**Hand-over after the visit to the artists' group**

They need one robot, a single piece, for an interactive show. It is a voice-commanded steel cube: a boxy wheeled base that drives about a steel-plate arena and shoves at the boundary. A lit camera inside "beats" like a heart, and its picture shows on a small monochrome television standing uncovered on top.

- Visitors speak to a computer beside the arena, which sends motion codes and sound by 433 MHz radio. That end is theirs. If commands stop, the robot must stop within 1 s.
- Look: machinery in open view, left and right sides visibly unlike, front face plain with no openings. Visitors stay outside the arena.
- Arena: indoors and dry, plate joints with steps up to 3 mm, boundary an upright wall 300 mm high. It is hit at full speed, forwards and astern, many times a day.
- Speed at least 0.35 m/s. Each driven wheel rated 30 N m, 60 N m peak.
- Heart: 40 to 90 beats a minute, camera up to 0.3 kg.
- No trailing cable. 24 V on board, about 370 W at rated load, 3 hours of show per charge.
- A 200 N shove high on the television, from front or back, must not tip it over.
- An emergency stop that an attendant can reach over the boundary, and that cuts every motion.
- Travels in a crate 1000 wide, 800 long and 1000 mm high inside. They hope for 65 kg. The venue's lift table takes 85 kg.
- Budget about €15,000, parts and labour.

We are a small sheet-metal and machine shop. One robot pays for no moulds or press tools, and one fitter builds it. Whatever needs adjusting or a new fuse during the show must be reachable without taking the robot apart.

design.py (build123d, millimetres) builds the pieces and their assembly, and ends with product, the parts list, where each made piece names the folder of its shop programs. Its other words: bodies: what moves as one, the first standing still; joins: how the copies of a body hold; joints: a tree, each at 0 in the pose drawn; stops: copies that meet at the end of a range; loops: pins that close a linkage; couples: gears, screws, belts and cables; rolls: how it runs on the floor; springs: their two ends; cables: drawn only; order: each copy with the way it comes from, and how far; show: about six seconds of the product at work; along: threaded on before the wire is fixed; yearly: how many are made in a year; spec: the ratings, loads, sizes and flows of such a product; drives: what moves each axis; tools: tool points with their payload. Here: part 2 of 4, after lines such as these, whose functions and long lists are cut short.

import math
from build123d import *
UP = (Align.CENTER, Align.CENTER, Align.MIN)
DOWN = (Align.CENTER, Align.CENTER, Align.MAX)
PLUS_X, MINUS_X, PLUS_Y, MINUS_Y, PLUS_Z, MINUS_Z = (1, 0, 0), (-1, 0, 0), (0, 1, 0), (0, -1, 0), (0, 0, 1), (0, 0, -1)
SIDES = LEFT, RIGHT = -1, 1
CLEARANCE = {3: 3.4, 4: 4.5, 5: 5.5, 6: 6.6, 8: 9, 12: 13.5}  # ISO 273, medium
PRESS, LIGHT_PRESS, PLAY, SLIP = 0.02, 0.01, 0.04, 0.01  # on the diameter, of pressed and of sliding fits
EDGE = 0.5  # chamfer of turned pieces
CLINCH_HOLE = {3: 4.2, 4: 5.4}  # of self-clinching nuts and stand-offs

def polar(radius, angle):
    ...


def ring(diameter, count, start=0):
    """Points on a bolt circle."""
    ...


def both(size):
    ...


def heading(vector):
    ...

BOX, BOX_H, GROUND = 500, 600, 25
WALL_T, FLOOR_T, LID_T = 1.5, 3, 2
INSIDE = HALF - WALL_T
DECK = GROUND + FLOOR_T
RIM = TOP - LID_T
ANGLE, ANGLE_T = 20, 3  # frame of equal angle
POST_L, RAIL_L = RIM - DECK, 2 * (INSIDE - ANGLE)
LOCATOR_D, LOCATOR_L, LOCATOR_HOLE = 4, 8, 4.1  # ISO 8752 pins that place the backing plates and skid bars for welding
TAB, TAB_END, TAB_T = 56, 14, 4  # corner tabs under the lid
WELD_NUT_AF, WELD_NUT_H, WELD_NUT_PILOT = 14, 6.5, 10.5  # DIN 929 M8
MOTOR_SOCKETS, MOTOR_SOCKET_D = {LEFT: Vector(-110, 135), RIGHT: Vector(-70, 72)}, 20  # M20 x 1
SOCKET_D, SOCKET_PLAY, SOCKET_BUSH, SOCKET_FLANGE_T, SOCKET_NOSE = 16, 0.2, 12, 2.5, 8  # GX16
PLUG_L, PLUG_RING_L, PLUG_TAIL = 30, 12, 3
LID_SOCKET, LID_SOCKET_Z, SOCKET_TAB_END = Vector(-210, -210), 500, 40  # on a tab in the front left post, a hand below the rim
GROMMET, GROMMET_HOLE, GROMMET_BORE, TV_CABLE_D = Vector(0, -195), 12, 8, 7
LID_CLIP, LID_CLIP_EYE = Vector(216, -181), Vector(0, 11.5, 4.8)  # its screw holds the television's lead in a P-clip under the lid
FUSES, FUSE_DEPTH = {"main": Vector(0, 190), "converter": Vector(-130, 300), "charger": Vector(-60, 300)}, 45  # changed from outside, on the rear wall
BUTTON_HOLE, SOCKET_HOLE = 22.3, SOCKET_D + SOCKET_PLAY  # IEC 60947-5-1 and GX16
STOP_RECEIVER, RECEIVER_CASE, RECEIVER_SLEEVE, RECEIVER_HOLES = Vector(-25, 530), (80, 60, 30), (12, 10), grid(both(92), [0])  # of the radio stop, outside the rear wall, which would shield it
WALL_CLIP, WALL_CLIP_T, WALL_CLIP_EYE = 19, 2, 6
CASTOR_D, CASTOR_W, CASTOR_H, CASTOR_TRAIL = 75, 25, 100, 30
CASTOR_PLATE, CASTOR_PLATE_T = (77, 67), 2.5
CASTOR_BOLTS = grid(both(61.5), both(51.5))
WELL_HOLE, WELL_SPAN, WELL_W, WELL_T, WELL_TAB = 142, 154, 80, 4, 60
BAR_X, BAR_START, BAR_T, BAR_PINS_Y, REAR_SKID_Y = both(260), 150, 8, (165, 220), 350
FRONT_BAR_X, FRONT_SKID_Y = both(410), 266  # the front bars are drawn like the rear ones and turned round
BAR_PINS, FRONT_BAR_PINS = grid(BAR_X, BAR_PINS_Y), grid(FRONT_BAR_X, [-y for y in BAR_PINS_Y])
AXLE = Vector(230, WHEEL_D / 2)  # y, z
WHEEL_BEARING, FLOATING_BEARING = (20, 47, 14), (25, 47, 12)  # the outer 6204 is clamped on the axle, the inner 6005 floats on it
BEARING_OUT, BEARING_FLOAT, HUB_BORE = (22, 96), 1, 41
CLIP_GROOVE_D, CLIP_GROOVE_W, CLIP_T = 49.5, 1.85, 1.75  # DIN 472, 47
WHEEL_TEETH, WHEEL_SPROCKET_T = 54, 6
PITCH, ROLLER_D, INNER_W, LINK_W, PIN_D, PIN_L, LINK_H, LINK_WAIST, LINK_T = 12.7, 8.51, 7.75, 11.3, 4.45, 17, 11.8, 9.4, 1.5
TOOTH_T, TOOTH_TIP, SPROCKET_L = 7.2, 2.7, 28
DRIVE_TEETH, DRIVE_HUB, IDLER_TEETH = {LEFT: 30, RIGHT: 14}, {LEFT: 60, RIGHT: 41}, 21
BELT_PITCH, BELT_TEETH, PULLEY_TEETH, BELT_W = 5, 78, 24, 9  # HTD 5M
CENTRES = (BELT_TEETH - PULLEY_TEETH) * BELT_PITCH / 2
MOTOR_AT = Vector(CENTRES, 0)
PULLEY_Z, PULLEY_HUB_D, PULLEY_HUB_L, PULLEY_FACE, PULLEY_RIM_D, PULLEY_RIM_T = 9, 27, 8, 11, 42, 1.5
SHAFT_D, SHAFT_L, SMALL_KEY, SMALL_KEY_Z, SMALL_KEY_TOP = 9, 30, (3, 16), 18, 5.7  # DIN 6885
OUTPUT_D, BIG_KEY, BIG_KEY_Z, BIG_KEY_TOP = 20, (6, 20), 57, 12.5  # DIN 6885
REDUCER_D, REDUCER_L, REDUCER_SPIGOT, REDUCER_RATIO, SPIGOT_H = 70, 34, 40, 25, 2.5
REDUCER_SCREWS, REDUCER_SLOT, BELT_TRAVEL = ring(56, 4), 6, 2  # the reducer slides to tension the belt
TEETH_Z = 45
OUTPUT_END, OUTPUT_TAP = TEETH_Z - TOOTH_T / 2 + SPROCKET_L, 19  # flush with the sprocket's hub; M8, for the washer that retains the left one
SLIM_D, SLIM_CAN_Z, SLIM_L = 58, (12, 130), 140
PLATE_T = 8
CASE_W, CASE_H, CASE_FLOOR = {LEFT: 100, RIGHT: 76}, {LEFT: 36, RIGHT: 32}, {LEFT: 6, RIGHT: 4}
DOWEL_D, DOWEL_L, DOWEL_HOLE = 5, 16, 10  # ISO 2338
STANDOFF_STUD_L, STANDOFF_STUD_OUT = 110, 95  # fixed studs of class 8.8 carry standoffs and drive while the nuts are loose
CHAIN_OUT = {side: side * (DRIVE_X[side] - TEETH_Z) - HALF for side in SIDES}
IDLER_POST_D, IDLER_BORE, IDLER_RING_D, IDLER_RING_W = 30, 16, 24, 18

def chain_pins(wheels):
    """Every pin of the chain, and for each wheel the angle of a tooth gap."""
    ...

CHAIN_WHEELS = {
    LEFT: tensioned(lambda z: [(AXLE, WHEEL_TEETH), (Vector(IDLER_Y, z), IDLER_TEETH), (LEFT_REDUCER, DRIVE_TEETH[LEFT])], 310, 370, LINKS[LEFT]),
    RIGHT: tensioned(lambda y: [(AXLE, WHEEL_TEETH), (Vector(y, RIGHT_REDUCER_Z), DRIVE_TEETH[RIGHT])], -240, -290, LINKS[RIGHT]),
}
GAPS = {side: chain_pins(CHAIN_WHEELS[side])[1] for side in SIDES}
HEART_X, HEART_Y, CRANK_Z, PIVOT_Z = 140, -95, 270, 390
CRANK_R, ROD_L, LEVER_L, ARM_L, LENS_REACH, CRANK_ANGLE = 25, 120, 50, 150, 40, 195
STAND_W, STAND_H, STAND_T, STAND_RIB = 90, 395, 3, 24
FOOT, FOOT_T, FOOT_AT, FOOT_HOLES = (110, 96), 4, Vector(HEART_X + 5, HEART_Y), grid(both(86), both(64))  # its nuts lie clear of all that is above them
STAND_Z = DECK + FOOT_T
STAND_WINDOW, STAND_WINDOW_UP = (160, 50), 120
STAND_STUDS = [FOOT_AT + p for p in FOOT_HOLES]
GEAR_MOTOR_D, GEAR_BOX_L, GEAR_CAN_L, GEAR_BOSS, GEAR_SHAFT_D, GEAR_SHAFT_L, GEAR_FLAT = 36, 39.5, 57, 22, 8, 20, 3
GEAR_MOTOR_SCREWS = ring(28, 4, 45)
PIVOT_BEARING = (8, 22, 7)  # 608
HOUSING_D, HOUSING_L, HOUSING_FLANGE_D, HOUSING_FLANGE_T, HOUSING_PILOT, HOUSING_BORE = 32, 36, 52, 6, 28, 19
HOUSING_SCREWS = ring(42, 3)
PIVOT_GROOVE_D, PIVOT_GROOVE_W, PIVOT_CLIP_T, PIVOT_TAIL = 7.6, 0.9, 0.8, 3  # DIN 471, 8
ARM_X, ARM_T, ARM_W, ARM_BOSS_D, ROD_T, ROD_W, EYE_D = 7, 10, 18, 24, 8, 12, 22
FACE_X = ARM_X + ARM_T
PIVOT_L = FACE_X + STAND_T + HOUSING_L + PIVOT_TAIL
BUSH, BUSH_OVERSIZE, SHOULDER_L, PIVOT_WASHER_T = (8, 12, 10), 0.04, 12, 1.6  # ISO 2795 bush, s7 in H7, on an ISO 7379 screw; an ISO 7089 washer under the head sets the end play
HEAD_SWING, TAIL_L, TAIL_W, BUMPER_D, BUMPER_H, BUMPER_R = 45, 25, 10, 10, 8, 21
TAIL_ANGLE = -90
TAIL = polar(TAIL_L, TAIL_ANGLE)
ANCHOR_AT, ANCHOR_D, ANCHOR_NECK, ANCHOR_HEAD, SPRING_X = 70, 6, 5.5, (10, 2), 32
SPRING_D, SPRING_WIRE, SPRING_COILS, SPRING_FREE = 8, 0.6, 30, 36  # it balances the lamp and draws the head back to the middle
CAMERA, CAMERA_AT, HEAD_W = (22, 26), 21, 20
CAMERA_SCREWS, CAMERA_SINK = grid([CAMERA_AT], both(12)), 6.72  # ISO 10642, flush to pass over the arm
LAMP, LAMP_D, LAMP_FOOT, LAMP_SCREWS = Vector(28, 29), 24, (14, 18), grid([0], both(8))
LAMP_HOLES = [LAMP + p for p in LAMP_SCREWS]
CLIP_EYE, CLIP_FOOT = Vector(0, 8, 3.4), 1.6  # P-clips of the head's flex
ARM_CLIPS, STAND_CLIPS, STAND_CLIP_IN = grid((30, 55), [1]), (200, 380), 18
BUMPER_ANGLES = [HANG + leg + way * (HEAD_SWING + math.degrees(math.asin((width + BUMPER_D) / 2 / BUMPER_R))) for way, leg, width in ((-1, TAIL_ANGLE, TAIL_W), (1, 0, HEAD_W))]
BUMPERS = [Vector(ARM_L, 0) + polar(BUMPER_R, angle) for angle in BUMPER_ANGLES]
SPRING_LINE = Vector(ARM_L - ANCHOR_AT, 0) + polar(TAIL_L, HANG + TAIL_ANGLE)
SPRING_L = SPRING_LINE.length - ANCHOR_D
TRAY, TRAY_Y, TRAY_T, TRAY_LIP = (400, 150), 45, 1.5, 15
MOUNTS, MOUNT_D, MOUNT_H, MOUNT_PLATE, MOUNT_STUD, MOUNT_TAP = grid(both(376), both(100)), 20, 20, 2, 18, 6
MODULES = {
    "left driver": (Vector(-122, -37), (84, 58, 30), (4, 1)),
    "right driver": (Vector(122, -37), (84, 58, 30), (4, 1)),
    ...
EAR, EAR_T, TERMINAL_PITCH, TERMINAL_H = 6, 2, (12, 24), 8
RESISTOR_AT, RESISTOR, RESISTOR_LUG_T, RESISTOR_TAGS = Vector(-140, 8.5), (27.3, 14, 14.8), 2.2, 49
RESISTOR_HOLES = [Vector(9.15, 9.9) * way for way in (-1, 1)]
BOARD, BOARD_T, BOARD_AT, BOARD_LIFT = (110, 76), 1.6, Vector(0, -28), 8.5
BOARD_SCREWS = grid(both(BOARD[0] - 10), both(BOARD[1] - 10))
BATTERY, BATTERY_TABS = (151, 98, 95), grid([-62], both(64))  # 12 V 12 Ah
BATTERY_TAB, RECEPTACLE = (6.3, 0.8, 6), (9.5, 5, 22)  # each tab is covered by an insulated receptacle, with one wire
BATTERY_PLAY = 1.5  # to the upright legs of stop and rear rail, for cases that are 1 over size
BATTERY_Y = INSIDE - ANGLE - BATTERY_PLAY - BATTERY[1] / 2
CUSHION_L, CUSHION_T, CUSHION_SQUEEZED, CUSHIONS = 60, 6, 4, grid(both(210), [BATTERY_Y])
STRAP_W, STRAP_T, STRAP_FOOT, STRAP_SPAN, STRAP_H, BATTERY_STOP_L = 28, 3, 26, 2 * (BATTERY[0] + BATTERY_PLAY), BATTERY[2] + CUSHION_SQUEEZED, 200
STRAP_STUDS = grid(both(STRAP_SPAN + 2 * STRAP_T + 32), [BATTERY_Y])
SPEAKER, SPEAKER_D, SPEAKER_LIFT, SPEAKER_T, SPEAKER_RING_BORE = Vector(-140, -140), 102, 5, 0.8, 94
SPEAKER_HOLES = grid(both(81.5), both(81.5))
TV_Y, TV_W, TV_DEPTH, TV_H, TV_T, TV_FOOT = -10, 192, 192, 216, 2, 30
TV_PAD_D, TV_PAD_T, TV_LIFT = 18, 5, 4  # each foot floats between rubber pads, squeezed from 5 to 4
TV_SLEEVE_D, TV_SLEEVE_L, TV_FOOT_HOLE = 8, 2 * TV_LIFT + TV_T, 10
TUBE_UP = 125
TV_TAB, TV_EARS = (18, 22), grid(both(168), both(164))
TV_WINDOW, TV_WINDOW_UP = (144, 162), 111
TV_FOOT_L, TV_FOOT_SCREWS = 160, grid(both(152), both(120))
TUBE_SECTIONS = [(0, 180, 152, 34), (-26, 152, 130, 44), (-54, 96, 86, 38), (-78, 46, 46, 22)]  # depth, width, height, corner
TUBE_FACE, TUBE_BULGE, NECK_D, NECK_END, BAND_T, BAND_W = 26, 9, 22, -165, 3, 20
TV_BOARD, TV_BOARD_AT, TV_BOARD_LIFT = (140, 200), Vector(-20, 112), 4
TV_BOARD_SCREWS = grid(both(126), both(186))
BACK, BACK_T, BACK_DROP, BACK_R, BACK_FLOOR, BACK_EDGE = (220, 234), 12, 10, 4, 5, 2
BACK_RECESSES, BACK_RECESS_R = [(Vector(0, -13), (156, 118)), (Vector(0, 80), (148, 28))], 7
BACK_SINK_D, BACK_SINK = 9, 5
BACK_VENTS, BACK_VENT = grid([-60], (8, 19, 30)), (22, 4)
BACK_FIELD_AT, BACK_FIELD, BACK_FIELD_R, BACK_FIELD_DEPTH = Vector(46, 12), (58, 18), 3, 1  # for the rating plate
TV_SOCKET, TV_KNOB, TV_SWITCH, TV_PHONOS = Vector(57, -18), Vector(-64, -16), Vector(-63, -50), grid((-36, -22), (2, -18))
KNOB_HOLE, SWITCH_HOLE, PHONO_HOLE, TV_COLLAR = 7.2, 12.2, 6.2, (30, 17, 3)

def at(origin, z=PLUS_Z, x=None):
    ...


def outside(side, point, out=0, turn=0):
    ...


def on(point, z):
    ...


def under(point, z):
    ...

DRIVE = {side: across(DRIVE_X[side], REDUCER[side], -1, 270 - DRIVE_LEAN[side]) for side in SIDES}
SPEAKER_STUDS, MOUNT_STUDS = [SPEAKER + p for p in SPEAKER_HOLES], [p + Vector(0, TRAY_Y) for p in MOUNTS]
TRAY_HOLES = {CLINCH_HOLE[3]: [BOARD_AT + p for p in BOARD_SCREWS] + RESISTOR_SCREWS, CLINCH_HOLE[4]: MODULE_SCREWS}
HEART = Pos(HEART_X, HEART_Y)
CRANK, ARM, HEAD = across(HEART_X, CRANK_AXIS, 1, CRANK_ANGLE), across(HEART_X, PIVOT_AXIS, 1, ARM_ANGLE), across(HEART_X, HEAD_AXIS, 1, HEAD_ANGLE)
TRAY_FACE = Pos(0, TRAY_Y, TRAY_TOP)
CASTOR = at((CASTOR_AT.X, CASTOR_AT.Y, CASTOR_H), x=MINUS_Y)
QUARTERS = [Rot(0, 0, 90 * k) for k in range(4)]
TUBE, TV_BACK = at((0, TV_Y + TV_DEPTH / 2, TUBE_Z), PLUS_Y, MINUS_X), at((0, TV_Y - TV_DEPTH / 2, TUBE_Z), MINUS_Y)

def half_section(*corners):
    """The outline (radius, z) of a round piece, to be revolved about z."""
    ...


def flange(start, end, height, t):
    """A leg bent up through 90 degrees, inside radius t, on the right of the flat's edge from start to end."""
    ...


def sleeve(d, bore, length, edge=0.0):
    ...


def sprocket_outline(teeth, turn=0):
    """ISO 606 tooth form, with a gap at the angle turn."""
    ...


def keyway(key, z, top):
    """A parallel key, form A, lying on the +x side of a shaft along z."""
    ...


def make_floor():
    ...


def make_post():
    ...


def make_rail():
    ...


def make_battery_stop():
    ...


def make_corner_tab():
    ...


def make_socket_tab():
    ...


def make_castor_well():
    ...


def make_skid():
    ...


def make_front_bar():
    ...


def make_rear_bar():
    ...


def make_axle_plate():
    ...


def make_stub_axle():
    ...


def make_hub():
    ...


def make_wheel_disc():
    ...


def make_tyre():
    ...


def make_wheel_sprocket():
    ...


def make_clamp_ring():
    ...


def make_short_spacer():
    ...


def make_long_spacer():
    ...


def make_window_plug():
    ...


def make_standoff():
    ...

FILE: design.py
def make_slim_motor_can():
    with BuildPart() as can:
        with Locations((0, 0, SLIM_CAN_Z[0])):
            add(sleeve(SLIM_D, SLIM_D - 6, SLIM_CAN_Z[1] - SLIM_CAN_Z[0], 0.5))
        with Locations((0, 0, SLIM_L)):
            Cylinder(SLIM_D / 2 - 6, 4, align=UP)  # brush cover
        fillet(can.edges().group_by(Axis.Z)[-1], 2)
    return can.part


def make_slim_motor_cap():
    with BuildPart() as cap:
        with Locations((0, 0, SLIM_CAN_Z[1])):
            Cylinder(SLIM_D / 2, SLIM_L - SLIM_CAN_Z[1], align=UP)
        fillet(cap.edges().group_by(Axis.Z)[-1], 2)
        with Locations((0, 0, SLIM_CAN_Z[1])):
            Cylinder(13, 9, align=UP, mode=Mode.SUBTRACT)  # seat of the 6000 bearing
        with Locations((0, 0, SLIM_L / 2 + 12)):
            add(sleeve(SLIM_D + 2, SLIM_D, 6, 0.4))  # band round the magnets
    return cap.part


def make_reducer_case():
    r, spigot = REDUCER_D / 2, REDUCER_SPIGOT / 2
    with BuildPart() as case:
        revolve(half_section((5.05, -SPIGOT_H), (spigot - 0.5, -SPIGOT_H), (spigot, 0.5 - SPIGOT_H), (spigot, 0), (r - 1, 0), (r, 1), (r, REDUCER_L - 3), (r - 3, REDUCER_L), (spigot, REDUCER_L), (spigot, REDUCER_L + 2),
                             (12.55, REDUCER_L + 2), (12.55, 27), (30, 27), (30, 11), (5.05, 11)), Axis.Z)
        with Locations(REDUCER_SCREWS):
            Cylinder(2.5, 10, align=UP, mode=Mode.SUBTRACT)
    return case.part


def make_reducer_input():
    with BuildPart() as sun:
        revolve(half_section((0, -SHAFT_L), (SHAFT_D / 2 - 0.5, -SHAFT_L), (SHAFT_D / 2, 0.5 - SHAFT_L), (SHAFT_D / 2, -PULLEY_Z), (5, -PULLEY_Z), (5, 11.1), (6, 11.1), (6, 20), (0, 20)), Axis.Z)
        add(keyway(SMALL_KEY, -SMALL_KEY_Z, SMALL_KEY_TOP), mode=Mode.SUBTRACT)
    return sun.part


def make_reducer_output():
    shoulder, end = TEETH_Z - TOOTH_T / 2, OUTPUT_END
    with BuildPart() as carrier:
        revolve(half_section((0, 21), (26, 21), (26, 26.9), (12.5, 26.9), (12.5, shoulder), (OUTPUT_D / 2, shoulder), (OUTPUT_D / 2, end - 1), (OUTPUT_D / 2 - 1, end), (0, end)), Axis.Z)
        with Locations([on(p, 12) for p in ring(36, 3)]):
            Cylinder(11.7, 9, align=UP)
        add(keyway(BIG_KEY, BIG_KEY_Z, BIG_KEY_TOP), mode=Mode.SUBTRACT)
        with Locations((0, 0, end)):
            Hole(4, OUTPUT_TAP)
    return carrier.part


PULLEY_R, BELT_LAND, BELT_BACK = PULLEY_TEETH * BELT_PITCH / (2 * math.pi), 0.57, 1.17
BELT_TOOTH = [(-1.45, 0), (-1.3, 1), (-0.6, 1.85), (0.6, 1.85), (1.3, 1), (1.45, 0)]


def timing_pulley(flanged):
    teeth_z = PULLEY_HUB_L + PULLEY_RIM_T
    with BuildPart() as pulley:
        with BuildSketch(Plane.XY.offset(teeth_z)):
            Circle(PULLEY_R - BELT_LAND)
            with PolarLocations(PULLEY_R - BELT_LAND, PULLEY_TEETH, 180 / PULLEY_TEETH):
                SlotOverall(4.4, 3.2, mode=Mode.SUBTRACT)
        extrude(amount=PULLEY_FACE)
        if flanged:
            with Locations((0, 0, PULLEY_HUB_L), (0, 0, teeth_z + PULLEY_FACE)):
                Cylinder(PULLEY_RIM_D / 2, PULLEY_RIM_T, align=UP)
        Cylinder(PULLEY_HUB_D / 2, teeth_z, align=UP)
        Hole(SHAFT_D / 2)
        Box(SMALL_KEY_TOP + 0.2, SMALL_KEY[0], 3 * SHAFT_L, align=(Align.MIN, Align.CENTER, Align.CENTER), mode=Mode.SUBTRACT)
        with Locations(at((0, 0, PULLEY_HUB_L / 2), PLUS_X)):
            Cylinder(2, PULLEY_HUB_D, align=UP, mode=Mode.SUBTRACT)
    return pulley.part


def make_belt():
    def point(s, depth):
        lap, s = divmod(s, BELT_TEETH * BELT_PITCH / 2)
        p = Vector(min(s, CENTRES) - CENTRES / 2, 0) + polar(PULLEY_R - BELT_LAND - depth, 90 - math.degrees(max(s - CENTRES, 0) / PULLEY_R))
        return -p if lap else p

    with BuildPart() as belt:
        with BuildSketch():
            SlotCenterToCenter(CENTRES, 2 * (PULLEY_R + BELT_BACK))
            Polygon(*[point((k + 0.5) * BELT_PITCH + s, depth) for k in range(BELT_TEETH) for s, depth in BELT_TOOTH][::-1], align=None, mode=Mode.SUBTRACT)
        extrude(amount=BELT_W / 2, both=True)
    return belt.part


def drive_sprocket(side):
    with BuildPart() as sprocket:
        extrude(sprocket_outline(DRIVE_TEETH[side]), TOOTH_T / 2, both=True)
        with Locations((0, 0, TOOTH_T / 2)):
            Cylinder(DRIVE_HUB[side] / 2, SPROCKET_L - TOOTH_T, align=UP)
        chamfer(sprocket.edges().group_by(Axis.Z)[-1], 1)
        Hole(OUTPUT_D / 2)
        Box(BIG_KEY_TOP + 0.3, BIG_KEY[0], 3 * SPROCKET_L, align=(Align.MIN, Align.CENTER, Align.CENTER), mode=Mode.SUBTRACT)
        with Locations(at((0, 0, SPROCKET_L / 2), PLUS_X)):
            Cylinder(3, DRIVE_HUB[side] / 2 + 1, align=UP, mode=Mode.SUBTRACT)
    return sprocket.part


def make_idler_sprocket():
    with BuildPart() as sprocket:
        extrude(sprocket_outline(IDLER_TEETH), TOOTH_T / 2, both=True)
        Cylinder(20, 12)  # outer ring of its bearing
        Hole(IDLER_RING_D / 2 + 0.05)
    return sprocket.part


def roller_chain(side):
    def plates(height):
        with BuildSketch() as outline:
            SlotCenterToCenter(PITCH, height)
            with Locations([(0, y) for y in both(LINK_WAIST + PITCH)]):
                Circle(PITCH / 2, mode=Mode.SUBTRACT)
        return outline.sketch

    ends = [(x, 0) for x in both(PITCH)]
    with BuildPart() as inner:
        extrude(plates(LINK_H), LINK_W / 2, both=True)
        Box(3 * PITCH, 2 * LINK_H, INNER_W, mode=Mode.SUBTRACT)
        with Locations(ends):
            Cylinder(ROLLER_D / 2, INNER_W)
            Hole(PIN_D / 2 + 0.04)
    with BuildPart() as outer:
        extrude(plates(LINK_H), LINK_W / 2 + LINK_T, both=True)
        Box(3 * PITCH, 2 * LINK_H, LINK_W + 0.1, mode=Mode.SUBTRACT)
        with Locations(ends):
            Cylinder(PIN_D / 2, PIN_L)
    pins = chain_pins(CHAIN_WHEELS[side])[0]
    return Part([(outer if k % 2 else inner).part.solid().moved(Location((p + q) / 2, (0, 0, heading(q - p)))) for k, (p, q) in enumerate(zip(pins, pins[1:] + pins[:1]))])


# ======== Heart


def make_heart_stand():
    root, y = 2 * STAND_T, STAND_W / 2 - 2 * STAND_T
    crank, pivot = Vector(CRANK_Z - STAND_Z, 0), Vector(PIVOT_Z - STAND_Z, 0)
    with BuildPart() as stand:
        with BuildSketch():
            Rectangle(STAND_H, 2 * y, align=(Align.MIN, Align.CENTER))
            with Locations((STAND_WINDOW_UP, 0)):
                SlotOverall(*STAND_WINDOW, mode=Mode.SUBTRACT)
            for points, d in (([crank], GEAR_BOSS + 0.2), ([pivot], HOUSING_PILOT + 0.2), ([crank + p for p in GEAR_MOTOR_SCREWS], CLEARANCE[3]), ([pivot + p for p in HOUSING_SCREWS], CLEARANCE[4])):
                with Locations(points):
                    Circle(d / 2, mode=Mode.SUBTRACT)
        extrude(amount=STAND_T)
        add(flange((0, -y), (STAND_H, -y), STAND_RIB, STAND_T))
        add(flange((STAND_H, y), (0, y), STAND_RIB, STAND_T))
        with Locations([at((z - STAND_Z, STAND_W / 2, STAND_CLIP_IN), PLUS_Y) for z in STAND_CLIPS]):
            Hole(1.5, root)
    return stand.part


def make_stand_foot():
    with BuildPart() as foot:
        with BuildSketch():
            RectangleRounded(*FOOT, 6)
            with Locations(FOOT_HOLES):
                Circle(CLEARANCE[6] / 2, mode=Mode.SUBTRACT)
        extrude(amount=FOOT_T)
    return foot.part


def make_pivot_housing():
    with BuildPart() as housing:
        Cylinder(HOUSING_D / 2, HOUSING_L, align=UP)
        Cylinder(HOUSING_FLANGE_D / 2, HOUSING_FLANGE_T, align=UP)
        Cylinder(HOUSING_PILOT / 2, SPIGOT_H, align=DOWN)
        Hole(HOUSING_BORE / 2)
        with Locations((0, 0, -SPIGOT_H), (0, 0, HOUSING_L - PIVOT_BEARING[2])):
            Cylinder((PIVOT_BEARING[1] - LIGHT_PRESS) / 2, PIVOT_BEARING[2], align=UP, mode=Mode.SUBTRACT)
        rims = housing.edges().filter_by(GeomType.CIRCLE).group_by(Axis.Z)
        chamfer(rims[0] + rims[-1], EDGE)
        with Locations(HOUSING_SCREWS):
            Hole(2)
    return housing.part


PIVOT_GROOVES = (PIVOT_TAIL - PIVOT_GROOVE_W, PIVOT_TAIL + HOUSING_L + SPIGOT_H)


def make_pivot_shaft():
    with BuildPart() as shaft:
        Cylinder(PIVOT_BEARING[0] / 2, PIVOT_L, align=UP)
        chamfer(shaft.edges().filter_by(GeomType.CIRCLE), EDGE)
        with Locations([(0, 0, z) for z in PIVOT_GROOVES]):
            add(sleeve(PIVOT_BEARING[1], PIVOT_GROOVE_D, PIVOT_GROOVE_W), mode=Mode.SUBTRACT)
    return shaft.part


def make_crank():
    with BuildPart() as crank:
        with BuildSketch():
            with Locations((CRANK_R / 2, 0)):
                SlotCenterToCenter(CRANK_R, ARM_BOSS_D)
        extrude(amount=ARM_T)
        Hole((GEAR_SHAFT_D + PLAY) / 2)
        with Locations((CRANK_R, 0)):
            Hole(3)
        with Locations(at((0, 0, ARM_T / 2), PLUS_Y)):
            Cylinder(2, ARM_BOSS_D, align=UP, mode=Mode.SUBTRACT)  # set screw on the shaft's flat
    return crank.part


def make_connecting_rod():
    eyes = [(0, 0), (ROD_L, 0)]
    with BuildPart() as rod:
        with BuildSketch() as flat:
            with Locations(eyes):
                Circle(EYE_D / 2)
            Rectangle(ROD_L, ROD_W, align=(Align.MIN, Align.CENTER))
            fillet([v for v in flat.vertices() if abs(abs(v.Y) - ROD_W / 2) < 0.01], 8)
        extrude(amount=ROD_T)
        with Locations(eyes):
            Hole(BUSH[1] / 2)
    return rod.part


ARM_TAPS = {6: [Vector(-LEVER_L, 0), Vector(ARM_L, 0)], 4: [Vector(ANCHOR_AT, 0), *BUMPERS], 3: ARM_CLIPS}


def make_arm():
    with BuildPart() as arm:
        with BuildSketch() as flat:
            with Locations(((ARM_L - LEVER_L) / 2, 0)):
                SlotCenterToCenter(ARM_L + LEVER_L, ARM_W)
            RectangleRounded(ARM_BOSS_D + 10, ARM_BOSS_D, 2)
            with Locations([Location(Vector(ARM_L, 0) + polar(BUMPER_R / 2, angle), angle) for angle in BUMPER_ANGLES]):
                SlotCenterToCenter(BUMPER_R, BUMPER_D + 2)  # carry the head's stops
        extrude(amount=ARM_T)
        Hole((PIVOT_BEARING[0] + PLAY) / 2)
        for thread, points in ARM_TAPS.items():
            with Locations(points):
                Hole(thread / 2)
        with Locations(at((0, 0, ARM_T / 2), PLUS_Y)):
            Cylinder(2, ARM_BOSS_D, align=UP, mode=Mode.SUBTRACT)  # set screw
    return arm.part


def make_head():
    with BuildPart() as head:
        with BuildSketch():
            Circle(EYE_D / 2)
            with Locations(TAIL / 2):
                SlotCenterToCenter(TAIL_L, TAIL_W, rotation=TAIL_ANGLE)  # the tail meets one stop, the camera's leg the other
            Rectangle(LAMP.X, HEAD_W, align=(Align.MIN, Align.CENTER))
            with Locations((LAMP.X, -HEAD_W / 2)):
                RectangleRounded(LAMP_FOOT[0], LAMP.Y + (LAMP_FOOT[1] + HEAD_W) / 2, 4, align=(Align.CENTER, Align.MIN))  # carries the lamp
        extrude(amount=ROD_T)
        for points, d in (([Vector()], BUSH[1]), ([TAIL], 4), (LAMP_HOLES, CLEARANCE[3])):
            with Locations(points):
                Hole(d / 2)
        with Locations([under(p, 0) for p in CAMERA_SCREWS]):
            CounterSinkHole(CLEARANCE[3] / 2, CAMERA_SINK / 2, counter_sink_angle=90)
    return head.part


def make_head_spring():
    return sleeve(SPRING_D, SPRING_D - 2 * SPRING_WIRE, SPRING_L)


def make_gear_motor_body():
    with BuildPart() as body:
        Cylinder(GEAR_MOTOR_D / 2, GEAR_BOX_L + GEAR_CAN_L, align=DOWN)
        chamfer(body.edges().filter_by(GeomType.CIRCLE), 0.8)
        with Locations((0, 0, -GEAR_BOX_L)):
            add(sleeve(GEAR_MOTOR_D, GEAR_MOTOR_D - 1, 1), mode=Mode.SUBTRACT)  # joint of gearbox and motor
        Cylinder(GEAR_BOSS / 2, SPIGOT_H, align=UP)
        with Locations([(x, 0, -GEAR_BOX_L - GEAR_CAN_L) for x in both(24)]):
            Box(0.5, 3, 6, align=DOWN)  # terminals
        Hole(4.1, 7)
        with Locations(GEAR_MOTOR_SCREWS):
            Hole(1.5, 7)
    return body.part


def make_gear_motor_shaft():
    with BuildPart() as shaft:
        with Locations((0, 0, GEAR_SHAFT_L)):
            Cylinder(GEAR_SHAFT_D / 2, GEAR_SHAFT_L + 7, align=DOWN)
        chamfer(shaft.edges().group_by(Axis.Z)[-1], 0.4)
        with Locations((0, GEAR_FLAT, GEAR_SHAFT_L)):
            Box(8, 2, 15, align=(Align.CENTER, Align.MIN, Align.MAX), mode=Mode.SUBTRACT)
    return shaft.part


def make_camera():
    with BuildPart() as camera:
        with Locations((CAMERA_AT, 0)):
            Box(CAMERA[0], CAMERA[1], CAMERA[1], align=UP)
        fillet(camera.edges().filter_by(Axis.X), 2)
        with Locations(at((LENS_REACH, 0, CAMERA[1] / 2), PLUS_X)):
            Cylinder(7, LENS_REACH - CAMERA_AT, align=DOWN)  # M12 lens
            Hole(5, 1.5)
        with Locations(CAMERA_SCREWS):
            Cylinder(1.5, 6, align=UP, mode=Mode.SUBTRACT)
    return camera.part


def make_lamp():
    with BuildPart() as lamp:
        with Locations(at((-12, 0, LAMP_D / 2 + 2), PLUS_X)):
            Cone(LAMP_D / 2 - 4, LAMP_D / 2, 26, align=UP)
        with Locations(at((14, 0, LAMP_D / 2 + 2), PLUS_X)):
            Hole(LAMP_D / 2 - 2, 2)
        Box(*LAMP_FOOT, LAMP_D / 2, align=UP)
        with Locations(LAMP_SCREWS):
            Cylinder(1.5, 6, align=UP, mode=Mode.SUBTRACT)
    return lamp.part


def p_clip(thread, cable_d, eye):
    width = 2 * thread + 2
    with BuildPart() as clip:
        with BuildSketch():
            Circle(width / 2)
            Rectangle(width, eye.Y, align=(Align.CENTER, Align.MIN))
        extrude(amount=CLIP_FOOT)
        Hole(CLEARANCE[thread] / 2)
        with Locations(at(eye, PLUS_X)):
            Cylinder(eye.Z, width)
            Cylinder(cable_d / 2 + 0.1, width, mode=Mode.SUBTRACT)
    return clip.part


def stud(d, height, thread_l):
    """A round body on an M4 stud: spring anchors and rubber stops."""
    with BuildPart() as part:
        Cylinder(d / 2, height, align=UP)
        chamfer(part.edges().group_by(Axis.Z)[-1], 0.6)
        Cylinder(2, thread_l, align=DOWN)
    return part.part


def spring_anchor(foot_x, thread_l):
    with BuildPart() as anchor:
        add(stud(ANCHOR_D, SPRING_X + ANCHOR_NECK - foot_x, thread_l))
        with Locations((0, 0, SPRING_X + ANCHOR_NECK - 1 - foot_x)):
            Cylinder(ANCHOR_HEAD[0] / 2, ANCHOR_HEAD[1], align=UP)
        with Locations((0, 0, SPRING_X - foot_x - SPRING_WIRE)):
            add(sleeve(ANCHOR_D, ANCHOR_D - 2 * SPRING_WIRE, 2 * SPRING_WIRE), mode=Mode.SUBTRACT)  # groove for the hook
    return anchor.part


# ======== Electrics


def make_tray():
    x, y = TRAY[0] / 2, TRAY[1] / 2 - 2 * TRAY_T
    with BuildPart() as tray:
        Box(2 * x, 2 * y, TRAY_T, align=UP)
        for way in (-1, 1):
            add(flange((way * x, way * y), (-way * x, way * y), TRAY_LIP, TRAY_T))
        for d, points in {CLEARANCE[6]: MOUNTS, **TRAY_HOLES}.items():
            with Locations(points):
                Hole(d / 2)
    return tray.part


def make_battery_strap():
    x, top, t = STRAP_SPAN / 2, STRAP_H, STRAP_T
    with BuildPart() as strap:
        with BuildSketch(Plane.XZ) as section:
            Polygon((0, top), (x, top), (x, 0), (x + t + STRAP_FOOT, 0), (x + t + STRAP_FOOT, t), (x + t, t), (x + t, top + t), (0, top + t), align=None)
            for corners, radius in ((((x, top), (x + t, t)), t), (((x, 0), (x + t, top + t)), 2 * t)):
                fillet([v for v in section.vertices() if any(math.dist((v.X, v.Y), c) < 0.01 for c in corners)], radius)
            mirror(about=Plane.YZ)
        extrude(amount=STRAP_W / 2, both=True)
        with Locations([(p.X, 0) for p in STRAP_STUDS]):
            Hole(CLEARANCE[6] / 2)
    return strap.part


def make_battery_cushion():
    with BuildPart() as cushion:
        with BuildSketch():
            RectangleRounded(CUSHION_L, STRAP_W, 3)
        extrude(amount=CUSHION_T)
    return cushion.part


def make_speaker_ring():
    """Closes the gap between the loudspeaker's rim and the floor."""
    with BuildPart() as baffle:
        with BuildSketch():
            RectangleRounded(SPEAKER_D, SPEAKER_D, 10)
            Circle(SPEAKER_RING_BORE / 2, mode=Mode.SUBTRACT)
            with Locations(SPEAKER_HOLES):
                Circle(CLEARANCE[4] / 2, mode=Mode.SUBTRACT)
        extrude(amount=SPEAKER_LIFT)
    return baffle.part


def make_controller():
    with BuildPart() as board:
        with BuildSketch():
            Rectangle(*BOARD)
            with Locations(BOARD_SCREWS):
                Circle(1.6, mode=Mode.SUBTRACT)
        extrude(amount=BOARD_T)
    return board.part


def module(name, fins=0):
    """A cased unit with two ears, and coded plug-in terminals on top."""
    _, (length, width, height), ways = MODULES[name]
    with BuildPart() as unit:
        Box(length, width, height, align=UP)
        fillet(unit.edges().filter_by(Axis.Z), 2)
        if fins:
            with Locations([(0, y, height) for y in both(width / 2 + 10)]):
                with GridLocations(length / (fins + 1), 0, fins, 1):
                    Box(4, width / 2 - 9, height / 2, align=DOWN, mode=Mode.SUBTRACT)
        with BuildSketch():
            RectangleRounded(length + 4 * EAR - 2, 16, 4)
            with Locations([(x, 0) for x in both(length + 2 * EAR)]):
                Circle(CLEARANCE[4] / 2, mode=Mode.SUBTRACT)
        extrude(amount=EAR_T)
        with Locations((0, 0, height)):
            with GridLocations(*TERMINAL_PITCH, *ways):
                Box(TERMINAL_PITCH[0] - 2, 12, TERMINAL_H, align=UP)
    return unit.part


def make_brake_resistor():
    with BuildPart() as resistor:
        Box(*RESISTOR, align=UP)
        chamfer(resistor.edges().filter_by(Axis.X).group_by(Axis.Z)[-1], 3)
        with Locations(RESISTOR_HOLES):
            Box(9, 8.2, RESISTOR_LUG_T, align=UP)
            Hole(1.6)
        with Locations(at((0, 0, RESISTOR[2] / 2), PLUS_X)):
            Cylinder(1, RESISTOR_TAGS)  # solder tags
    return resistor.part


def make_wall_clip():
    with BuildPart() as clip:
        Box(WALL_CLIP, WALL_CLIP, WALL_CLIP_T, align=UP)
        with Locations(at((0, 0, WALL_CLIP_EYE), PLUS_X)):
            Cylinder(5, 8)
            Cylinder(3.6, 8, mode=Mode.SUBTRACT)
    return clip.part


def make_cable_tie():
    with BuildPart() as tie:
        with BuildSketch():
            Circle(TV_CABLE_D / 2 + 1)
            Rectangle(TV_CABLE_D / 2 + 5, 4.5, align=(Align.MIN, Align.CENTER))
            Circle(TV_CABLE_D / 2, mode=Mode.SUBTRACT)
        extrude(amount=2.5)
    return tie.part


def make_battery():
    with BuildPart() as battery:
        Box(*BATTERY, align=UP)
        fillet(battery.edges().filter_by(Axis.Z), 3)
        chamfer(battery.edges().group_by(Axis.Z)[-1], 1.5)
        with Locations([on(p, BATTERY[2]) for p in BATTERY_TABS]):
            Box(*BATTERY_TAB, align=UP)
    return battery.part


def make_receptacle():
    with BuildPart() as receptacle:
        Box(*RECEPTACLE, align=UP)
        fillet(receptacle.edges().filter_by(Axis.Z), 1.5)
        Box(*BATTERY_TAB, align=UP, mode=Mode.SUBTRACT)
    return receptacle.part


def make_mount_stud_plate():
    with BuildPart() as plate:
        Cylinder(MOUNT_D / 2 - 0.3, MOUNT_PLATE, align=UP)
        Cylinder(3, MOUNT_STUD, align=DOWN)
        chamfer(plate.edges().group_by(Axis.Z)[0], 0.72)
    return plate.part


def make_mount_rubber():
    with BuildPart() as rubber:
        with Locations((0, 0, MOUNT_H / 2)):
            Cylinder(MOUNT_D / 2, MOUNT_H - 2 * MOUNT_PLATE)
        with Locations((0, 0, MOUNT_H)):
            Hole(4.7, MOUNT_TAP + 1.02)
    return rubber.part


def make_mount_nut_plate():
    with BuildPart() as plate:
        with Locations((0, 0, MOUNT_H)):
            Cylinder(MOUNT_D / 2 - 0.3, MOUNT_PLATE, align=DOWN)
            Cylinder(4.68, MOUNT_TAP + 1, align=DOWN)
            Hole(3, MOUNT_TAP)
    return plate.part


def make_speaker_frame():
    with BuildPart() as frame:
        with BuildSketch():
            RectangleRounded(SPEAKER_D - 8, SPEAKER_D - 8, 6)
            Circle(SPEAKER_D / 2)
            Circle(45, mode=Mode.SUBTRACT)
            with Locations(SPEAKER_HOLES):
                Circle(CLEARANCE[4] / 2, mode=Mode.SUBTRACT)
        extrude(amount=SPEAKER_T)
        revolve(half_section((45, 0), (46, 0), (33, 22), (29, 22), (29, 25), (30, 25), (30, 35), (29, 35), (29, 38), (0, 38), (0, 21), (32.5, 21)), Axis.Z)  # basket and magnet
        with PolarLocations(39, 4):
            with Locations((0, 0, 11)):
                Box(12, 30, 10, mode=Mode.SUBTRACT)
    return frame.part


def make_speaker_cone():
    with BuildPart() as cone:
        revolve(half_section((46.5, 0), (44, 0), (41, -2.4), (38, 0), (14, 18), (0, 13), (0, 12.5), (14, 17.4), (37.7, -0.4), (41, -3), (44.2, -0.5), (46.5, -0.5)), Axis.Z)
    return cone.part


def panel_unit(bush_d, bush_l, *front):
    """A switch or socket that goes through a panel from the front: its threaded bush, and the outline of what stands before the panel."""
    with BuildPart() as unit:
        revolve(half_section((0, -bush_l), (bush_d / 2, -bush_l), (bush_d / 2, 0), *front), Axis.Z)
    return unit.part


def make_stop_contacts():
    with BuildPart() as contacts:
        with Locations((0, 0, -13)):
            Box(29.5, 29.5, 6, align=DOWN)
            with GridLocations(10, 0, 2, 1):
                Box(9.7, 38, 34, align=DOWN)
    return contacts.part


def make_stop_receiver():
    """Its lead passes the wall in a sleeve."""
    with BuildPart() as receiver:
        Box(*RECEIVER_CASE, align=UP)
        fillet(receiver.edges().filter_by(Axis.Z), 4)
        with BuildSketch():
            RectangleRounded(RECEIVER_CASE[0] + 4 * EAR - 2, 16, 4)
            with Locations(RECEIVER_HOLES):
                Circle(CLEARANCE[4] / 2, mode=Mode.SUBTRACT)
        extrude(amount=EAR_T)
        Cylinder(RECEIVER_SLEEVE[0] / 2, RECEIVER_SLEEVE[1], align=DOWN)
    return receiver.part


def make_stop_head():
    with BuildPart() as head:
        with Locations((0, 0, 39)):
            Cylinder(20, 19, align=DOWN)
        fillet(head.edges().group_by(Axis.Z)[-1], 9)
        with Locations((0, 0, 10)):
            Cylinder(9, 10, align=UP)
    return head.part


def make_main_switch():
    with BuildPart() as switch:
        add(panel_unit(22, 34, (18, 0), (18, 4), (13, 10), (0, 10)))
        with Locations((0, 0, 10)):
            Box(10, 40, 16, align=UP)
        fillet(switch.edges().group_by(Axis.Z)[-1], 3)
    return switch.part


def make_fuse_holder():
    return panel_unit(22, FUSE_DEPTH, (14, 0), (14, 3), (10, 3), (10, 18), (9, 19), (0, 19))


def round_connector(d):
    """A keyed panel socket, and its plug's screwed ring and body."""
    socket = panel_unit(d, SOCKET_BUSH, (d / 2 + 1.5, 0), (d / 2 + 1.5, SOCKET_FLANGE_T), (d / 2, SOCKET_FLANGE_T), (d / 2, SOCKET_NOSE), (0, SOCKET_NOSE))
    return socket, sleeve(d + 3, d, PLUG_RING_L, 0.8), panel_unit(d, PLUG_L - SOCKET_NOSE, (d / 2 - 2, PLUG_TAIL), (0, PLUG_TAIL))


def make_grommet():
    with BuildPart() as grommet:
        with Locations((0, 0, 1), (0, 0, -LID_T - 1)):
            Cylinder(8, 2)
        fillet(grommet.edges(), 0.8)
        Cylinder(GROMMET_HOLE / 2, LID_T, align=DOWN)
        Hole(GROMMET_BORE / 2)
    return grommet.part


def make_castor_plate():
    with BuildPart() as plate:
        with BuildSketch():
            RectangleRounded(*CASTOR_PLATE, 6)
            with Locations(CASTOR_BOLTS):
                Circle(4.1, mode=Mode.SUBTRACT)
        extrude(amount=-CASTOR_PLATE_T)
        revolve(half_section((0, -CASTOR_PLATE_T), (18, -CASTOR_PLATE_T), (23, -6.5), (5, -6.5), (5, -14.2), (7.4, -14.2), (4.8, -16.6), (0, -16.6)), Axis.Z)  # upper race and king pin
    return plate.part


CASTOR_AXLE = (-CASTOR_TRAIL, 0, CASTOR_D / 2 - CASTOR_H)


def make_castor_fork():
    with BuildPart() as fork:
        with BuildSketch(Plane.XZ) as cheek:
            Polygon((25, -11.5), (-25, -11.5), (-CASTOR_TRAIL - 14, CASTOR_AXLE[2] - 10), (-CASTOR_TRAIL + 5, CASTOR_AXLE[2] - 10), (25, -20), align=None)
            fillet(cheek.vertices().group_by(Axis.Y)[0], 7)
        extrude(amount=18.5, both=True)
        with Locations((0, 0, -14)):
            Box(CASTOR_D * 2, 32, CASTOR_H, align=DOWN, mode=Mode.SUBTRACT)
        with Locations((0, 0, -11.5)):
            Cone(25, 23, 4.6, align=UP)  # lower race
        Hole(5.1, 15)
        with Locations(at(CASTOR_AXLE, PLUS_Y)):
            Cylinder(4, 46)
    return fork.part


def make_castor_wheel():
    with BuildPart() as wheel:
        Cylinder(CASTOR_D / 2, CASTOR_W)
        fillet(wheel.edges().filter_by(GeomType.CIRCLE), 4)
        with Locations([(0, 0, z) for z in both(CASTOR_W)]):
            Cylinder(25, 12, mode=Mode.SUBTRACT)
        Cylinder(9, 31.6)
        Hole(4.1)
    return wheel.part


# ======== Television

TV_STANDOFFS = [TV_BOARD_AT + p for p in TV_BOARD_SCREWS]


def make_tv_bracket():
    root, x = 2 * TV_T, TV_DEPTH / 2 - 2 * TV_T
    with BuildPart() as bracket:
        with BuildSketch():
            with Locations((0, root)):
                Rectangle(2 * x, TV_H - root, align=(Align.CENTER, Align.MIN))
            with Locations((0, TV_WINDOW_UP)):
                RectangleRounded(*TV_WINDOW, 8, mode=Mode.SUBTRACT)
            with Locations(TV_STANDOFFS):
                Circle(CLINCH_HOLE[3] / 2, mode=Mode.SUBTRACT)
        extrude(amount=TV_T)
        add(flange((-TV_FOOT_L / 2, root), (TV_FOOT_L / 2, root), TV_FOOT, TV_T))
        for ear in TV_EARS:
            way, y = math.copysign(1, ear.X), TUBE_UP + ear.Y
            add(flange((way * x, y - way * TV_TAB[0] / 2), (way * x, y + way * TV_TAB[0] / 2), TV_TAB[1], TV_T))
            with Locations(at((way * TV_DEPTH / 2, y, TV_W / 2 - abs(ear.X)), PLUS_X)):
                Hole(CLINCH_HOLE[4] / 2, root)
        with Locations([at((p.Y, 0, TV_W / 2 - p.X), PLUS_Y) for p in TV_FOOT_SCREWS if p.X > 0]):
            Hole(TV_FOOT_HOLE / 2, root)
    return bracket.part


def make_tv_pad():
    return sleeve(TV_PAD_D, TV_SLEEVE_D, TV_PAD_T)


BACK_HOLES = [([TV_SOCKET], SOCKET_HOLE), ([TV_KNOB], KNOB_HOLE), ([TV_SWITCH], SWITCH_HOLE), (TV_PHONOS, PHONO_HOLE)]


def make_tv_back():
    with BuildPart() as back:
        with BuildSketch():
            with Locations((0, -BACK_DROP)):
                RectangleRounded(*BACK, BACK_R)
        extrude(amount=BACK_T)
        chamfer(back.edges().group_by(Axis.Z)[-1], BACK_EDGE)
        with BuildSketch(Plane.XY.offset(BACK_FLOOR)):
            for centre, size in BACK_RECESSES:
                with Locations(centre):
                    RectangleRounded(*size, BACK_RECESS_R)
        extrude(amount=BACK_T, mode=Mode.SUBTRACT)
        with BuildSketch(Plane.XY.offset(BACK_FLOOR)):
            with Locations(BACK_FIELD_AT):
                RectangleRounded(*BACK_FIELD, BACK_FIELD_R)
        extrude(amount=-BACK_FIELD_DEPTH, mode=Mode.SUBTRACT)
        with BuildSketch():
            with Locations(BACK_VENTS):
                SlotOverall(*BACK_VENT)
        extrude(amount=BACK_FLOOR, mode=Mode.SUBTRACT)
        for points, d in BACK_HOLES:
            with Locations(points):
                Hole(d / 2)
        with Locations([on(p, BACK_T) for p in TV_EARS]):
            CounterBoreHole(CLEARANCE[4] / 2, BACK_SINK_D / 2, BACK_SINK)
    return back.part


def make_picture_tube():
    _, width, height, corner = TUBE_SECTIONS[0]
    with BuildPart() as tube:
        for depth, w, h, r in TUBE_SECTIONS:
            with BuildSketch(Plane.XY.offset(depth)):
                RectangleRounded(w, h, r)
        loft()
        with BuildSketch():
            RectangleRounded(width, height, corner)
        extrude(amount=TUBE_FACE + TUBE_BULGE)
        crown = (width**2 + height**2) / (8 * TUBE_BULGE)
        with Locations((0, 0, TUBE_FACE + TUBE_BULGE - crown)):
            Sphere(crown, rotation=(90, 0, 0), mode=Mode.INTERSECT)
        with Locations((0, 0, NECK_END)):
            Cylinder(NECK_D / 2, TUBE_SECTIONS[-1][0] - NECK_END + 1, align=UP)
    return tube.part


def make_rim_band():
    _, width, height, corner = TUBE_SECTIONS[0]
    with BuildPart() as band:
        with BuildSketch():
            for ear in TV_EARS:
                with Locations(ear - polar(9, heading(ear))):
                    SlotCenterToCenter(18, 14, rotation=heading(ear))
            with Locations(TV_EARS):
                Circle(CLEARANCE[4] / 2, mode=Mode.SUBTRACT)
        extrude(amount=TV_T)
        with BuildSketch():
            RectangleRounded(width + 2 * BAND_T, height + 2 * BAND_T, corner + BAND_T)
        extrude(amount=BAND_W)
        with BuildSketch():
            RectangleRounded(width, height, corner)
        extrude(amount=BAND_W, mode=Mode.SUBTRACT)
    return band.part


def make_deflection_yoke():
    z, r = TUBE_SECTIONS[-1][0], NECK_D / 2
    with BuildPart() as yoke:
        revolve(half_section((r, z), (36, z), (36, z - 8), (30, z - 10), (20, z - 34), (24, z - 36), (24, z - 44), (15, z - 44), (15, z - 56), (r, z - 56)), Axis.Z)
    return yoke.part


def make_tube_socket():
    with BuildPart() as socket:
        with Locations((0, 0, NECK_END)):
            Cylinder(NECK_D / 2 + 1, 8, align=DOWN)
        with Locations((0, 0, NECK_END - 8)):
            Box(40, 40, BOARD_T, align=DOWN)
    return socket.part


def make_tv_board():
    with BuildPart() as board:
        Box(*TV_BOARD, BOARD_T, align=DOWN)
        with Locations(TV_BOARD_SCREWS):
            Hole(1.6)
    return board.part


FLYBACK, FLYBACK_H = Vector(-22, 50), 44

def make_tv_board_parts():
    with BuildPart() as parts:
        with Locations(FLYBACK):
            Cylinder(17, FLYBACK_H, align=UP)  # line transformer
        with Locations((-34, -50), (-12, -58), (10, -48), (-36, -20), (22, 62)):
            Cylinder(6.5, 22, align=UP)  # capacitors
        with Locations((-2, -14), (-2, 8), (34, -60)):
            Box(24, 8, 5, align=UP)
        with Locations((0, 0, -BOARD_T)):
            with Locations((38, 52), (10, 20), (-34, -30), (6, -58), (-44, 76), (30, -20)):
                Box(22, 10, 3, align=DOWN)  # chips on the track side
            with Locations((14, 66), (-14, 44), (44, 4), (-8, -26), (-50, -62), (42, -52), (-16, -80), (16, -4)):
                Box(7, 14, 2.5, align=DOWN)
    return parts.part


def make_tv_board_tin():
    with BuildPart() as tin:
        with Locations((0, 0, -BOARD_T)):
            with Locations((-44, 26)):
                Box(26, 66, 5, align=DOWN)  # screening can
            with Locations((40, 34), (12, 36), (36, 78), (-12, 82), (-14, 60), (-6, 4), (34, -36), (-34, -48), (10, -42), (30, -74), (-42, -80), (-46, -16), (44, 20), (2, -70)):
                with GridLocations(7, 0, 3, 1):
                    Cone(1.2, 2.8, 1.6, align=DOWN)  # solder joints
    return tin.part


def make_tv_switch():
    with BuildPart() as switch:
        add(panel_unit(12, 16, (7, 0), (7, 1), (0, 1)))
        with BuildSketch():
            Trapezoid(20, 20, 80)
        extrude(amount=8, taper=6)
    return switch.part


# ======== Standard parts


def shank(d, length):
    return [(0, -length), (d / 2 - 0.5, -length), (d / 2, 0.5 - length), (d / 2, 0)]


def socket_screw(outline, key, depth):
    top = outline[-1][1]
    with BuildPart() as screw:
        revolve(half_section(*outline), Axis.Z)
        with BuildSketch(Plane.XY.offset(top)):
            RegularPolygon(key / 2, 6, major_radius=False)
        extrude(amount=-depth, mode=Mode.SUBTRACT)
    return screw.part


def cap_screw(d, length):
    """ISO 4762"""
    r, key = {3: (2.75, 2.5), 4: (3.5, 3), 5: (4.25, 4), 6: (5, 5), 8: (6.5, 6)}[d]
    return socket_screw([*shank(d, length), (r, 0), (r, 0.9 * d), (r - 0.1 * d, d), (0, d)], key, 0.55 * d)


def button_screw(d, length):
    """ISO 7380"""
    r, key, h = *{3: (2.85, 2), 4: (3.8, 2.5), 5: (4.75, 3), 6: (5.25, 4), 8: (7, 5)}[d], 0.55 * d
    return socket_screw([*shank(d, length), (r, 0), (r, 0.15 * h), (0.9 * r, 0.42 * h), (0.72 * r, 0.75 * h), (0.46 * r, h), (0, h)], key, 0.6 * h)


def countersunk_screw(length):
    """ISO 10642, M3"""
    return socket_screw([*shank(3, length)[:3], (1.5, 1.5 - CAMERA_SINK / 2), (CAMERA_SINK / 2, 0), (0, 0)], 2, 1.1)


def threaded_rod(d, length):
    with BuildPart() as rod:
        Cylinder(d / 2, length, align=DOWN)
        chamfer(rod.edges().group_by(Axis.Z)[0], 0.6)
    return rod.part


def set_screw(d, length):
    """ISO 4026"""
    return socket_screw([*shank(d, length), (0, 0)], d / 2, 0.39 * length)


def shoulder_screw():
    """ISO 7379, 8 x 12"""
    return socket_screw([*shank(6, 11)[:3], (3, -2.6), (2.3, -2.6), (2.3, 0), (3.98, 0), (3.98, SHOULDER_L), (6.5, SHOULDER_L), (6.5, SHOULDER_L + 5), (6, SHOULDER_L + 5.5), (0, SHOULDER_L + 5.5)], 4, 3.3)


def hexagon_nut(d, flats, height):
    with BuildPart() as nut:
        with BuildSketch():
            RegularPolygon(flats / 2, 6, major_radius=False)
        extrude(amount=height)
        edge, corner = min(0.06 * flats, height / 4), 0.58 * flats
        revolve(half_section((d / 2, 0), (flats / 2, 0), (corner, edge), (corner, height - edge), (flats / 2, height), (d / 2, height)), Axis.Z, mode=Mode.INTERSECT)
    return nut.part


def lock_nut(d):
    """ISO 10511"""
    flats, height, overall = {4: (7, 3.2, 5), 5: (8, 4.7, 6.2), 6: (10, 5.2, 7), 8: (13, 6.8, 9.2), 12: (18, 10.8, 14.4)}[d]
    with BuildPart() as nut:
        add(hexagon_nut(d, flats, height))
        revolve(half_section((d / 2, height), (0.47 * flats, height), (0.4 * flats, overall), (d / 2, overall)), Axis.Z)
    return nut.part


def hexagon_bolt(length):
    """ISO 4017, M8"""
    with BuildPart() as bolt:
        revolve(half_section(*shank(8, length), (4, 5.3), (0, 5.3)), Axis.Z)
        add(hexagon_nut(8, 13, 5.3))
    return bolt.part


def clinch_nut(d):
    outside_d, height = {3: (6.3, 1.5), 4: (7.9, 2)}[d]
    with BuildPart() as nut:
        Cylinder(outside_d / 2, height, align=UP)
        Cylinder(CLINCH_HOLE[d] / 2, 0.9, align=DOWN)
        Hole(d / 2)
    return nut.part


def clinch_stud(d, length):
    """Its head lies flush in the sheet's far face."""
    with BuildPart() as pin:
        Cylinder(d / 2, length, align=UP)
        chamfer(pin.edges().group_by(Axis.Z)[-1], 0.5)
    return pin.part


def dowel():
    """ISO 2338"""
    with BuildPart() as pin:
        Cylinder(DOWEL_D / 2, DOWEL_L, align=UP)
        chamfer(pin.edges().filter_by(GeomType.CIRCLE), 0.4)
    return pin.part


def spring_pin():
    """ISO 8752, as fitted"""
    with BuildPart() as pin:
        add(sleeve(LOCATOR_D, 0.6 * LOCATOR_D, LOCATOR_L, 0.4))
        Box(LOCATOR_D, 0.4, LOCATOR_L, align=(Align.MIN, Align.CENTER, Align.MIN), mode=Mode.SUBTRACT)
    return pin.part


def inner_ring(bore, d, width):
    return sleeve(bore + 0.32 * (d - bore), bore, width)


def outer_ring(bore, d, width):
    """With its balls and seals."""
    lip, race = bore / 2 + 0.16 * (d - bore) + 0.05, d / 2 - 0.14 * (d - bore)
    with BuildPart() as part:
        revolve(half_section((lip, 0.3), (race, 0.3), (race, 0), (d / 2 - 0.3, 0), (d / 2, 0.3), (d / 2, width - 0.3), (d / 2 - 0.3, width), (race, width), (race, width - 0.3), (lip, width - 0.3)), Axis.Z)
    return part.part


def circlip(d, bore, t, gap):
    with BuildPart() as clip:
        with BuildSketch():
            Circle(d / 2)
            Circle(bore / 2, mode=Mode.SUBTRACT)
            Rectangle(gap, d, align=(Align.CENTER, Align.MAX), mode=Mode.SUBTRACT)
        extrude(amount=t)
    return clip.part


# ======== Assembly

RAILS = [turn * at((-RAIL_L / 2, -INSIDE, z), PLUS_X) for z in (DECK, RIM - ANGLE) for turn in QUARTERS]
RAILS[2] = at((-RAIL_L / 2, INSIDE - ANGLE, DECK), PLUS_X)  # turned round: its upright leg is the batteries' rear stop
CLIP_OUT = BEARING_OUT[1] + WHEEL_BEARING[2]
SPROCKET_OUT = {side: CHAIN_OUT[side] - WHEEL_SPROCKET_T / 2 for side in SIDES}
TURNED_WHEEL = {side: outside(side, AXLE, 0, GAPS[side][0] + round((180 * (side == LEFT) - GAPS[side][0]) * WHEEL_TEETH / 360) * 360 / WHEEL_TEETH) for side in SIDES}
INPUT = {side: DRIVE[side] * Rot(0, 0, 45) for side in SIDES}  # its set screw lies between the reducer's screws
MOTOR = {side: DRIVE[side] * on(MOTOR_AT, 0) for side in SIDES}
PULLEY_SHAFTS = [shaft[side] for side in SIDES for shaft in (INPUT, MOTOR)]
CASE = {side: DRIVE[side] * Pos(0, 0, -PLATE_T - CASE_H[side]) for side in SIDES}
SPRING = ARM * Pos(ANCHOR_AT, 0, SPRING_X) * Rot(0, 0, heading(SPRING_LINE)) * Pos(ANCHOR_D / 2, 0, 0) * Rot(0, 90, 0)
PIVOTS = [CRANK * Pos(CRANK_R, 0, FACE_X), ARM * Pos(-LEVER_L, 0, FACE_X), ARM * Pos(ARM_L, 0, FACE_X)]
RECESS = TV_BACK * Pos(0, 0, BACK_FLOOR)
CONTROLLER = TRAY_FACE * on(BOARD_AT, BOARD_LIFT)
CLIPS = [HEART * at((-STAND_CLIP_IN, STAND_W / 2, z), PLUS_Y, PLUS_Z) for z in STAND_CLIPS] + [ARM * on(p, FACE_X) * Rot(0, 0, 180) for p in ARM_CLIPS]
FLIP, RADIAL = Rot(180, 0, 0), Rot(0, 90, 0)
MOTOR_PLUG = {side: outside(side, MOTOR_SOCKETS[side]) for side in SIDES}
LID_PLUG, TV_PLUG, UNDER_LID = on(LID_SOCKET, LID_SOCKET_Z), RECESS * on(TV_SOCKET, TV_COLLAR[2]), under(LID_CLIP, RIM) * Rot(0, 0, 90)

if __name__ == "__main__":
    post, rail, tab, skid, rear_bar, front_bar, locator = make_post(), make_rail(), make_corner_tab(), make_skid(), make_rear_bar(), make_front_bar(), spring_pin()
    weld_nut, lid_screw, wide_washer = hexagon_nut(8, WELD_NUT_AF, WELD_NUT_H), button_screw(8, 16), sleeve(24, 8.4, 2)
    nut_m8, nut_m6, floating_inner, floating_outer = lock_nut(8), lock_nut(6), inner_ring(*FLOATING_BEARING), outer_ring(*FLOATING_BEARING)
    castor_screw, axle_screw, washer_m5, nut_m4 = button_screw(8, 20), button_screw(8, 25), sleeve(10, 5.3, 1), lock_nut(4)
    long_stud, short_stud, speaker_stud, clinch_m3, clinch_m4 = clinch_stud(6, 16), clinch_stud(6, 8), clinch_stud(4, 16), clinch_nut(3), clinch_nut(4)
    axle_plate, axle, hub, disc, tyre, wheel_sprocket = make_axle_plate(), make_stub_axle(), make_hub(), make_wheel_disc(), make_tyre(), make_wheel_sprocket()
    wheel_inner, wheel_outer, bore_clip = inner_ring(*WHEEL_BEARING), outer_ring(*WHEEL_BEARING), circlip(CLIP_GROOVE_D, 42, CLIP_T, 7)
    short_spacer, long_spacer, short_bolt, long_bolt = make_short_spacer(), make_long_spacer(), hexagon_bolt(40), hexagon_bolt(100)
    clamp_ring, axle_nut, button_m6, washer_m6, washer_m8 = make_clamp_ring(), lock_nut(12), button_screw(6, 16), sleeve(12, 6.4, 1.6), sleeve(16, 8.4, 1.6)
    reducer_case, reducer_input, reducer_output, pulley, motor_pulley, belt = make_reducer_case(), make_reducer_input(), make_reducer_output(), timing_pulley(True), timing_pulley(False), make_belt()
    small_key, big_key = keyway(SMALL_KEY, -SMALL_KEY_Z, SMALL_KEY_TOP), keyway(BIG_KEY, BIG_KEY_Z, BIG_KEY_TOP)
    grub_m4, grub_m6, flange_screw, pin, plug, standoff = set_screw(4, 8), set_screw(6, 10), cap_screw(5, 16), dowel(), make_window_plug(), make_standoff()
    left_drive_screw, right_drive_stud, cover_screw = cap_screw(6, 55), threaded_rod(8, STANDOFF_STUD_L), cap_screw(4, 40)
    pivot_inner, pivot_outer, shaft_clip = inner_ring(*PIVOT_BEARING), outer_ring(*PIVOT_BEARING), circlip(10.4, PIVOT_GROOVE_D, PIVOT_CLIP_T, 1.8)
    bush, pivot_screw, bumper, screw_m3x8, screw_m3x12, screw_m4x10 = sleeve(BUSH[1] + BUSH_OVERSIZE, BUSH[0] + 0.02, BUSH[2], 0.4), shoulder_screw(), stud(BUMPER_D, BUMPER_H, 8), cap_screw(3, 8), cap_screw(3, 12), cap_screw(4, 10)
    cable_clip, wall_clip, cushion, receptacle, camera_screw = p_clip(3, 4, CLIP_EYE), make_wall_clip(), make_battery_cushion(), make_receptacle(), countersunk_screw(12)
    mount_top, mount_rubber, mount_base, driver, battery, module_screw = make_mount_stud_plate(), make_mount_rubber(), make_mount_nut_plate(), module("left driver", 9), make_battery(), button_screw(4, 8)
    board_standoff, tv_standoff, board_screw = sleeve(CLINCH_HOLE[3], 3, TRAY_T + BOARD_LIFT), sleeve(CLINCH_HOLE[3], 3, TV_T + TV_BOARD_LIFT), cap_screw(3, 6)
    tv_sleeve, pad_washer = sleeve(TV_SLEEVE_D, 5.2, TV_SLEEVE_L), sleeve(18, 6.4, 1.6)
    tv_bracket, tv_pad, foot_screw, nut_m5, back_screw = make_tv_bracket(), make_tv_pad(), button_screw(5, 20), lock_nut(5), button_screw(4, 12)
    (socket, plug_ring, plug_body), socket_nut, fuse_holder, switch_nut = round_connector(SOCKET_D), hexagon_nut(SOCKET_D, 18, 2), make_fuse_holder(), hexagon_nut(22, 27, 4)
    (motor_socket, motor_plug_ring, motor_plug), motor_socket_nut = round_connector(MOTOR_SOCKET_D), hexagon_nut(MOTOR_SOCKET_D, 23, 3)
    phono, phono_nut = panel_unit(6, 12, (5, 0), (5, 1.5), (4.1, 1.5), (4.1, 9), (1.7, 9), (1.7, 2), (0, 2)), hexagon_nut(6, 9, 2)
    assembly = Compound(children=[
        Pos(0, 0, GROUND) * make_floor(),  # Floor-1
        *[on(p, GROUND) * long_stud for p in STAND_STUDS + STRAP_STUDS],  # Floor stud
        *[on(p, GROUND) * short_stud for p in MOUNT_STUDS],  # Mount stud
        *[on(p, GROUND) * speaker_stud for p in SPEAKER_STUDS],  # Speaker stud
        *[turn * Pos(-INSIDE, -INSIDE, DECK) * post for turn in QUARTERS],  # Post
        *[place * rail for place in RAILS],  # Rail
        at((BATTERY_STOP_L / 2, BATTERY_Y - BATTERY[1] / 2 - BATTERY_PLAY, DECK), MINUS_X, MINUS_Y) * make_battery_stop(),  # Battery stop-1
        CASTOR * under(Vector(), WELL_T) * make_castor_well(),  # Castor well-1
        *[Pos(x, 0, GROUND - BAR_T) * rear_bar for x in BAR_X],  # Rear bar
        *[under(p, DECK) * locator for p in BAR_PINS],  # Bar pin
        *[Pos(x, 0, GROUND - BAR_T) * QUARTERS[2] * front_bar for x in FRONT_BAR_X],  # Front bar
        *[under(p, DECK) * locator for p in FRONT_BAR_PINS],  # Front bar pin
        on(LID_SOCKET, LID_SOCKET_Z - TAB_T) * QUARTERS[2] * make_socket_tab(),  # Socket tab-1
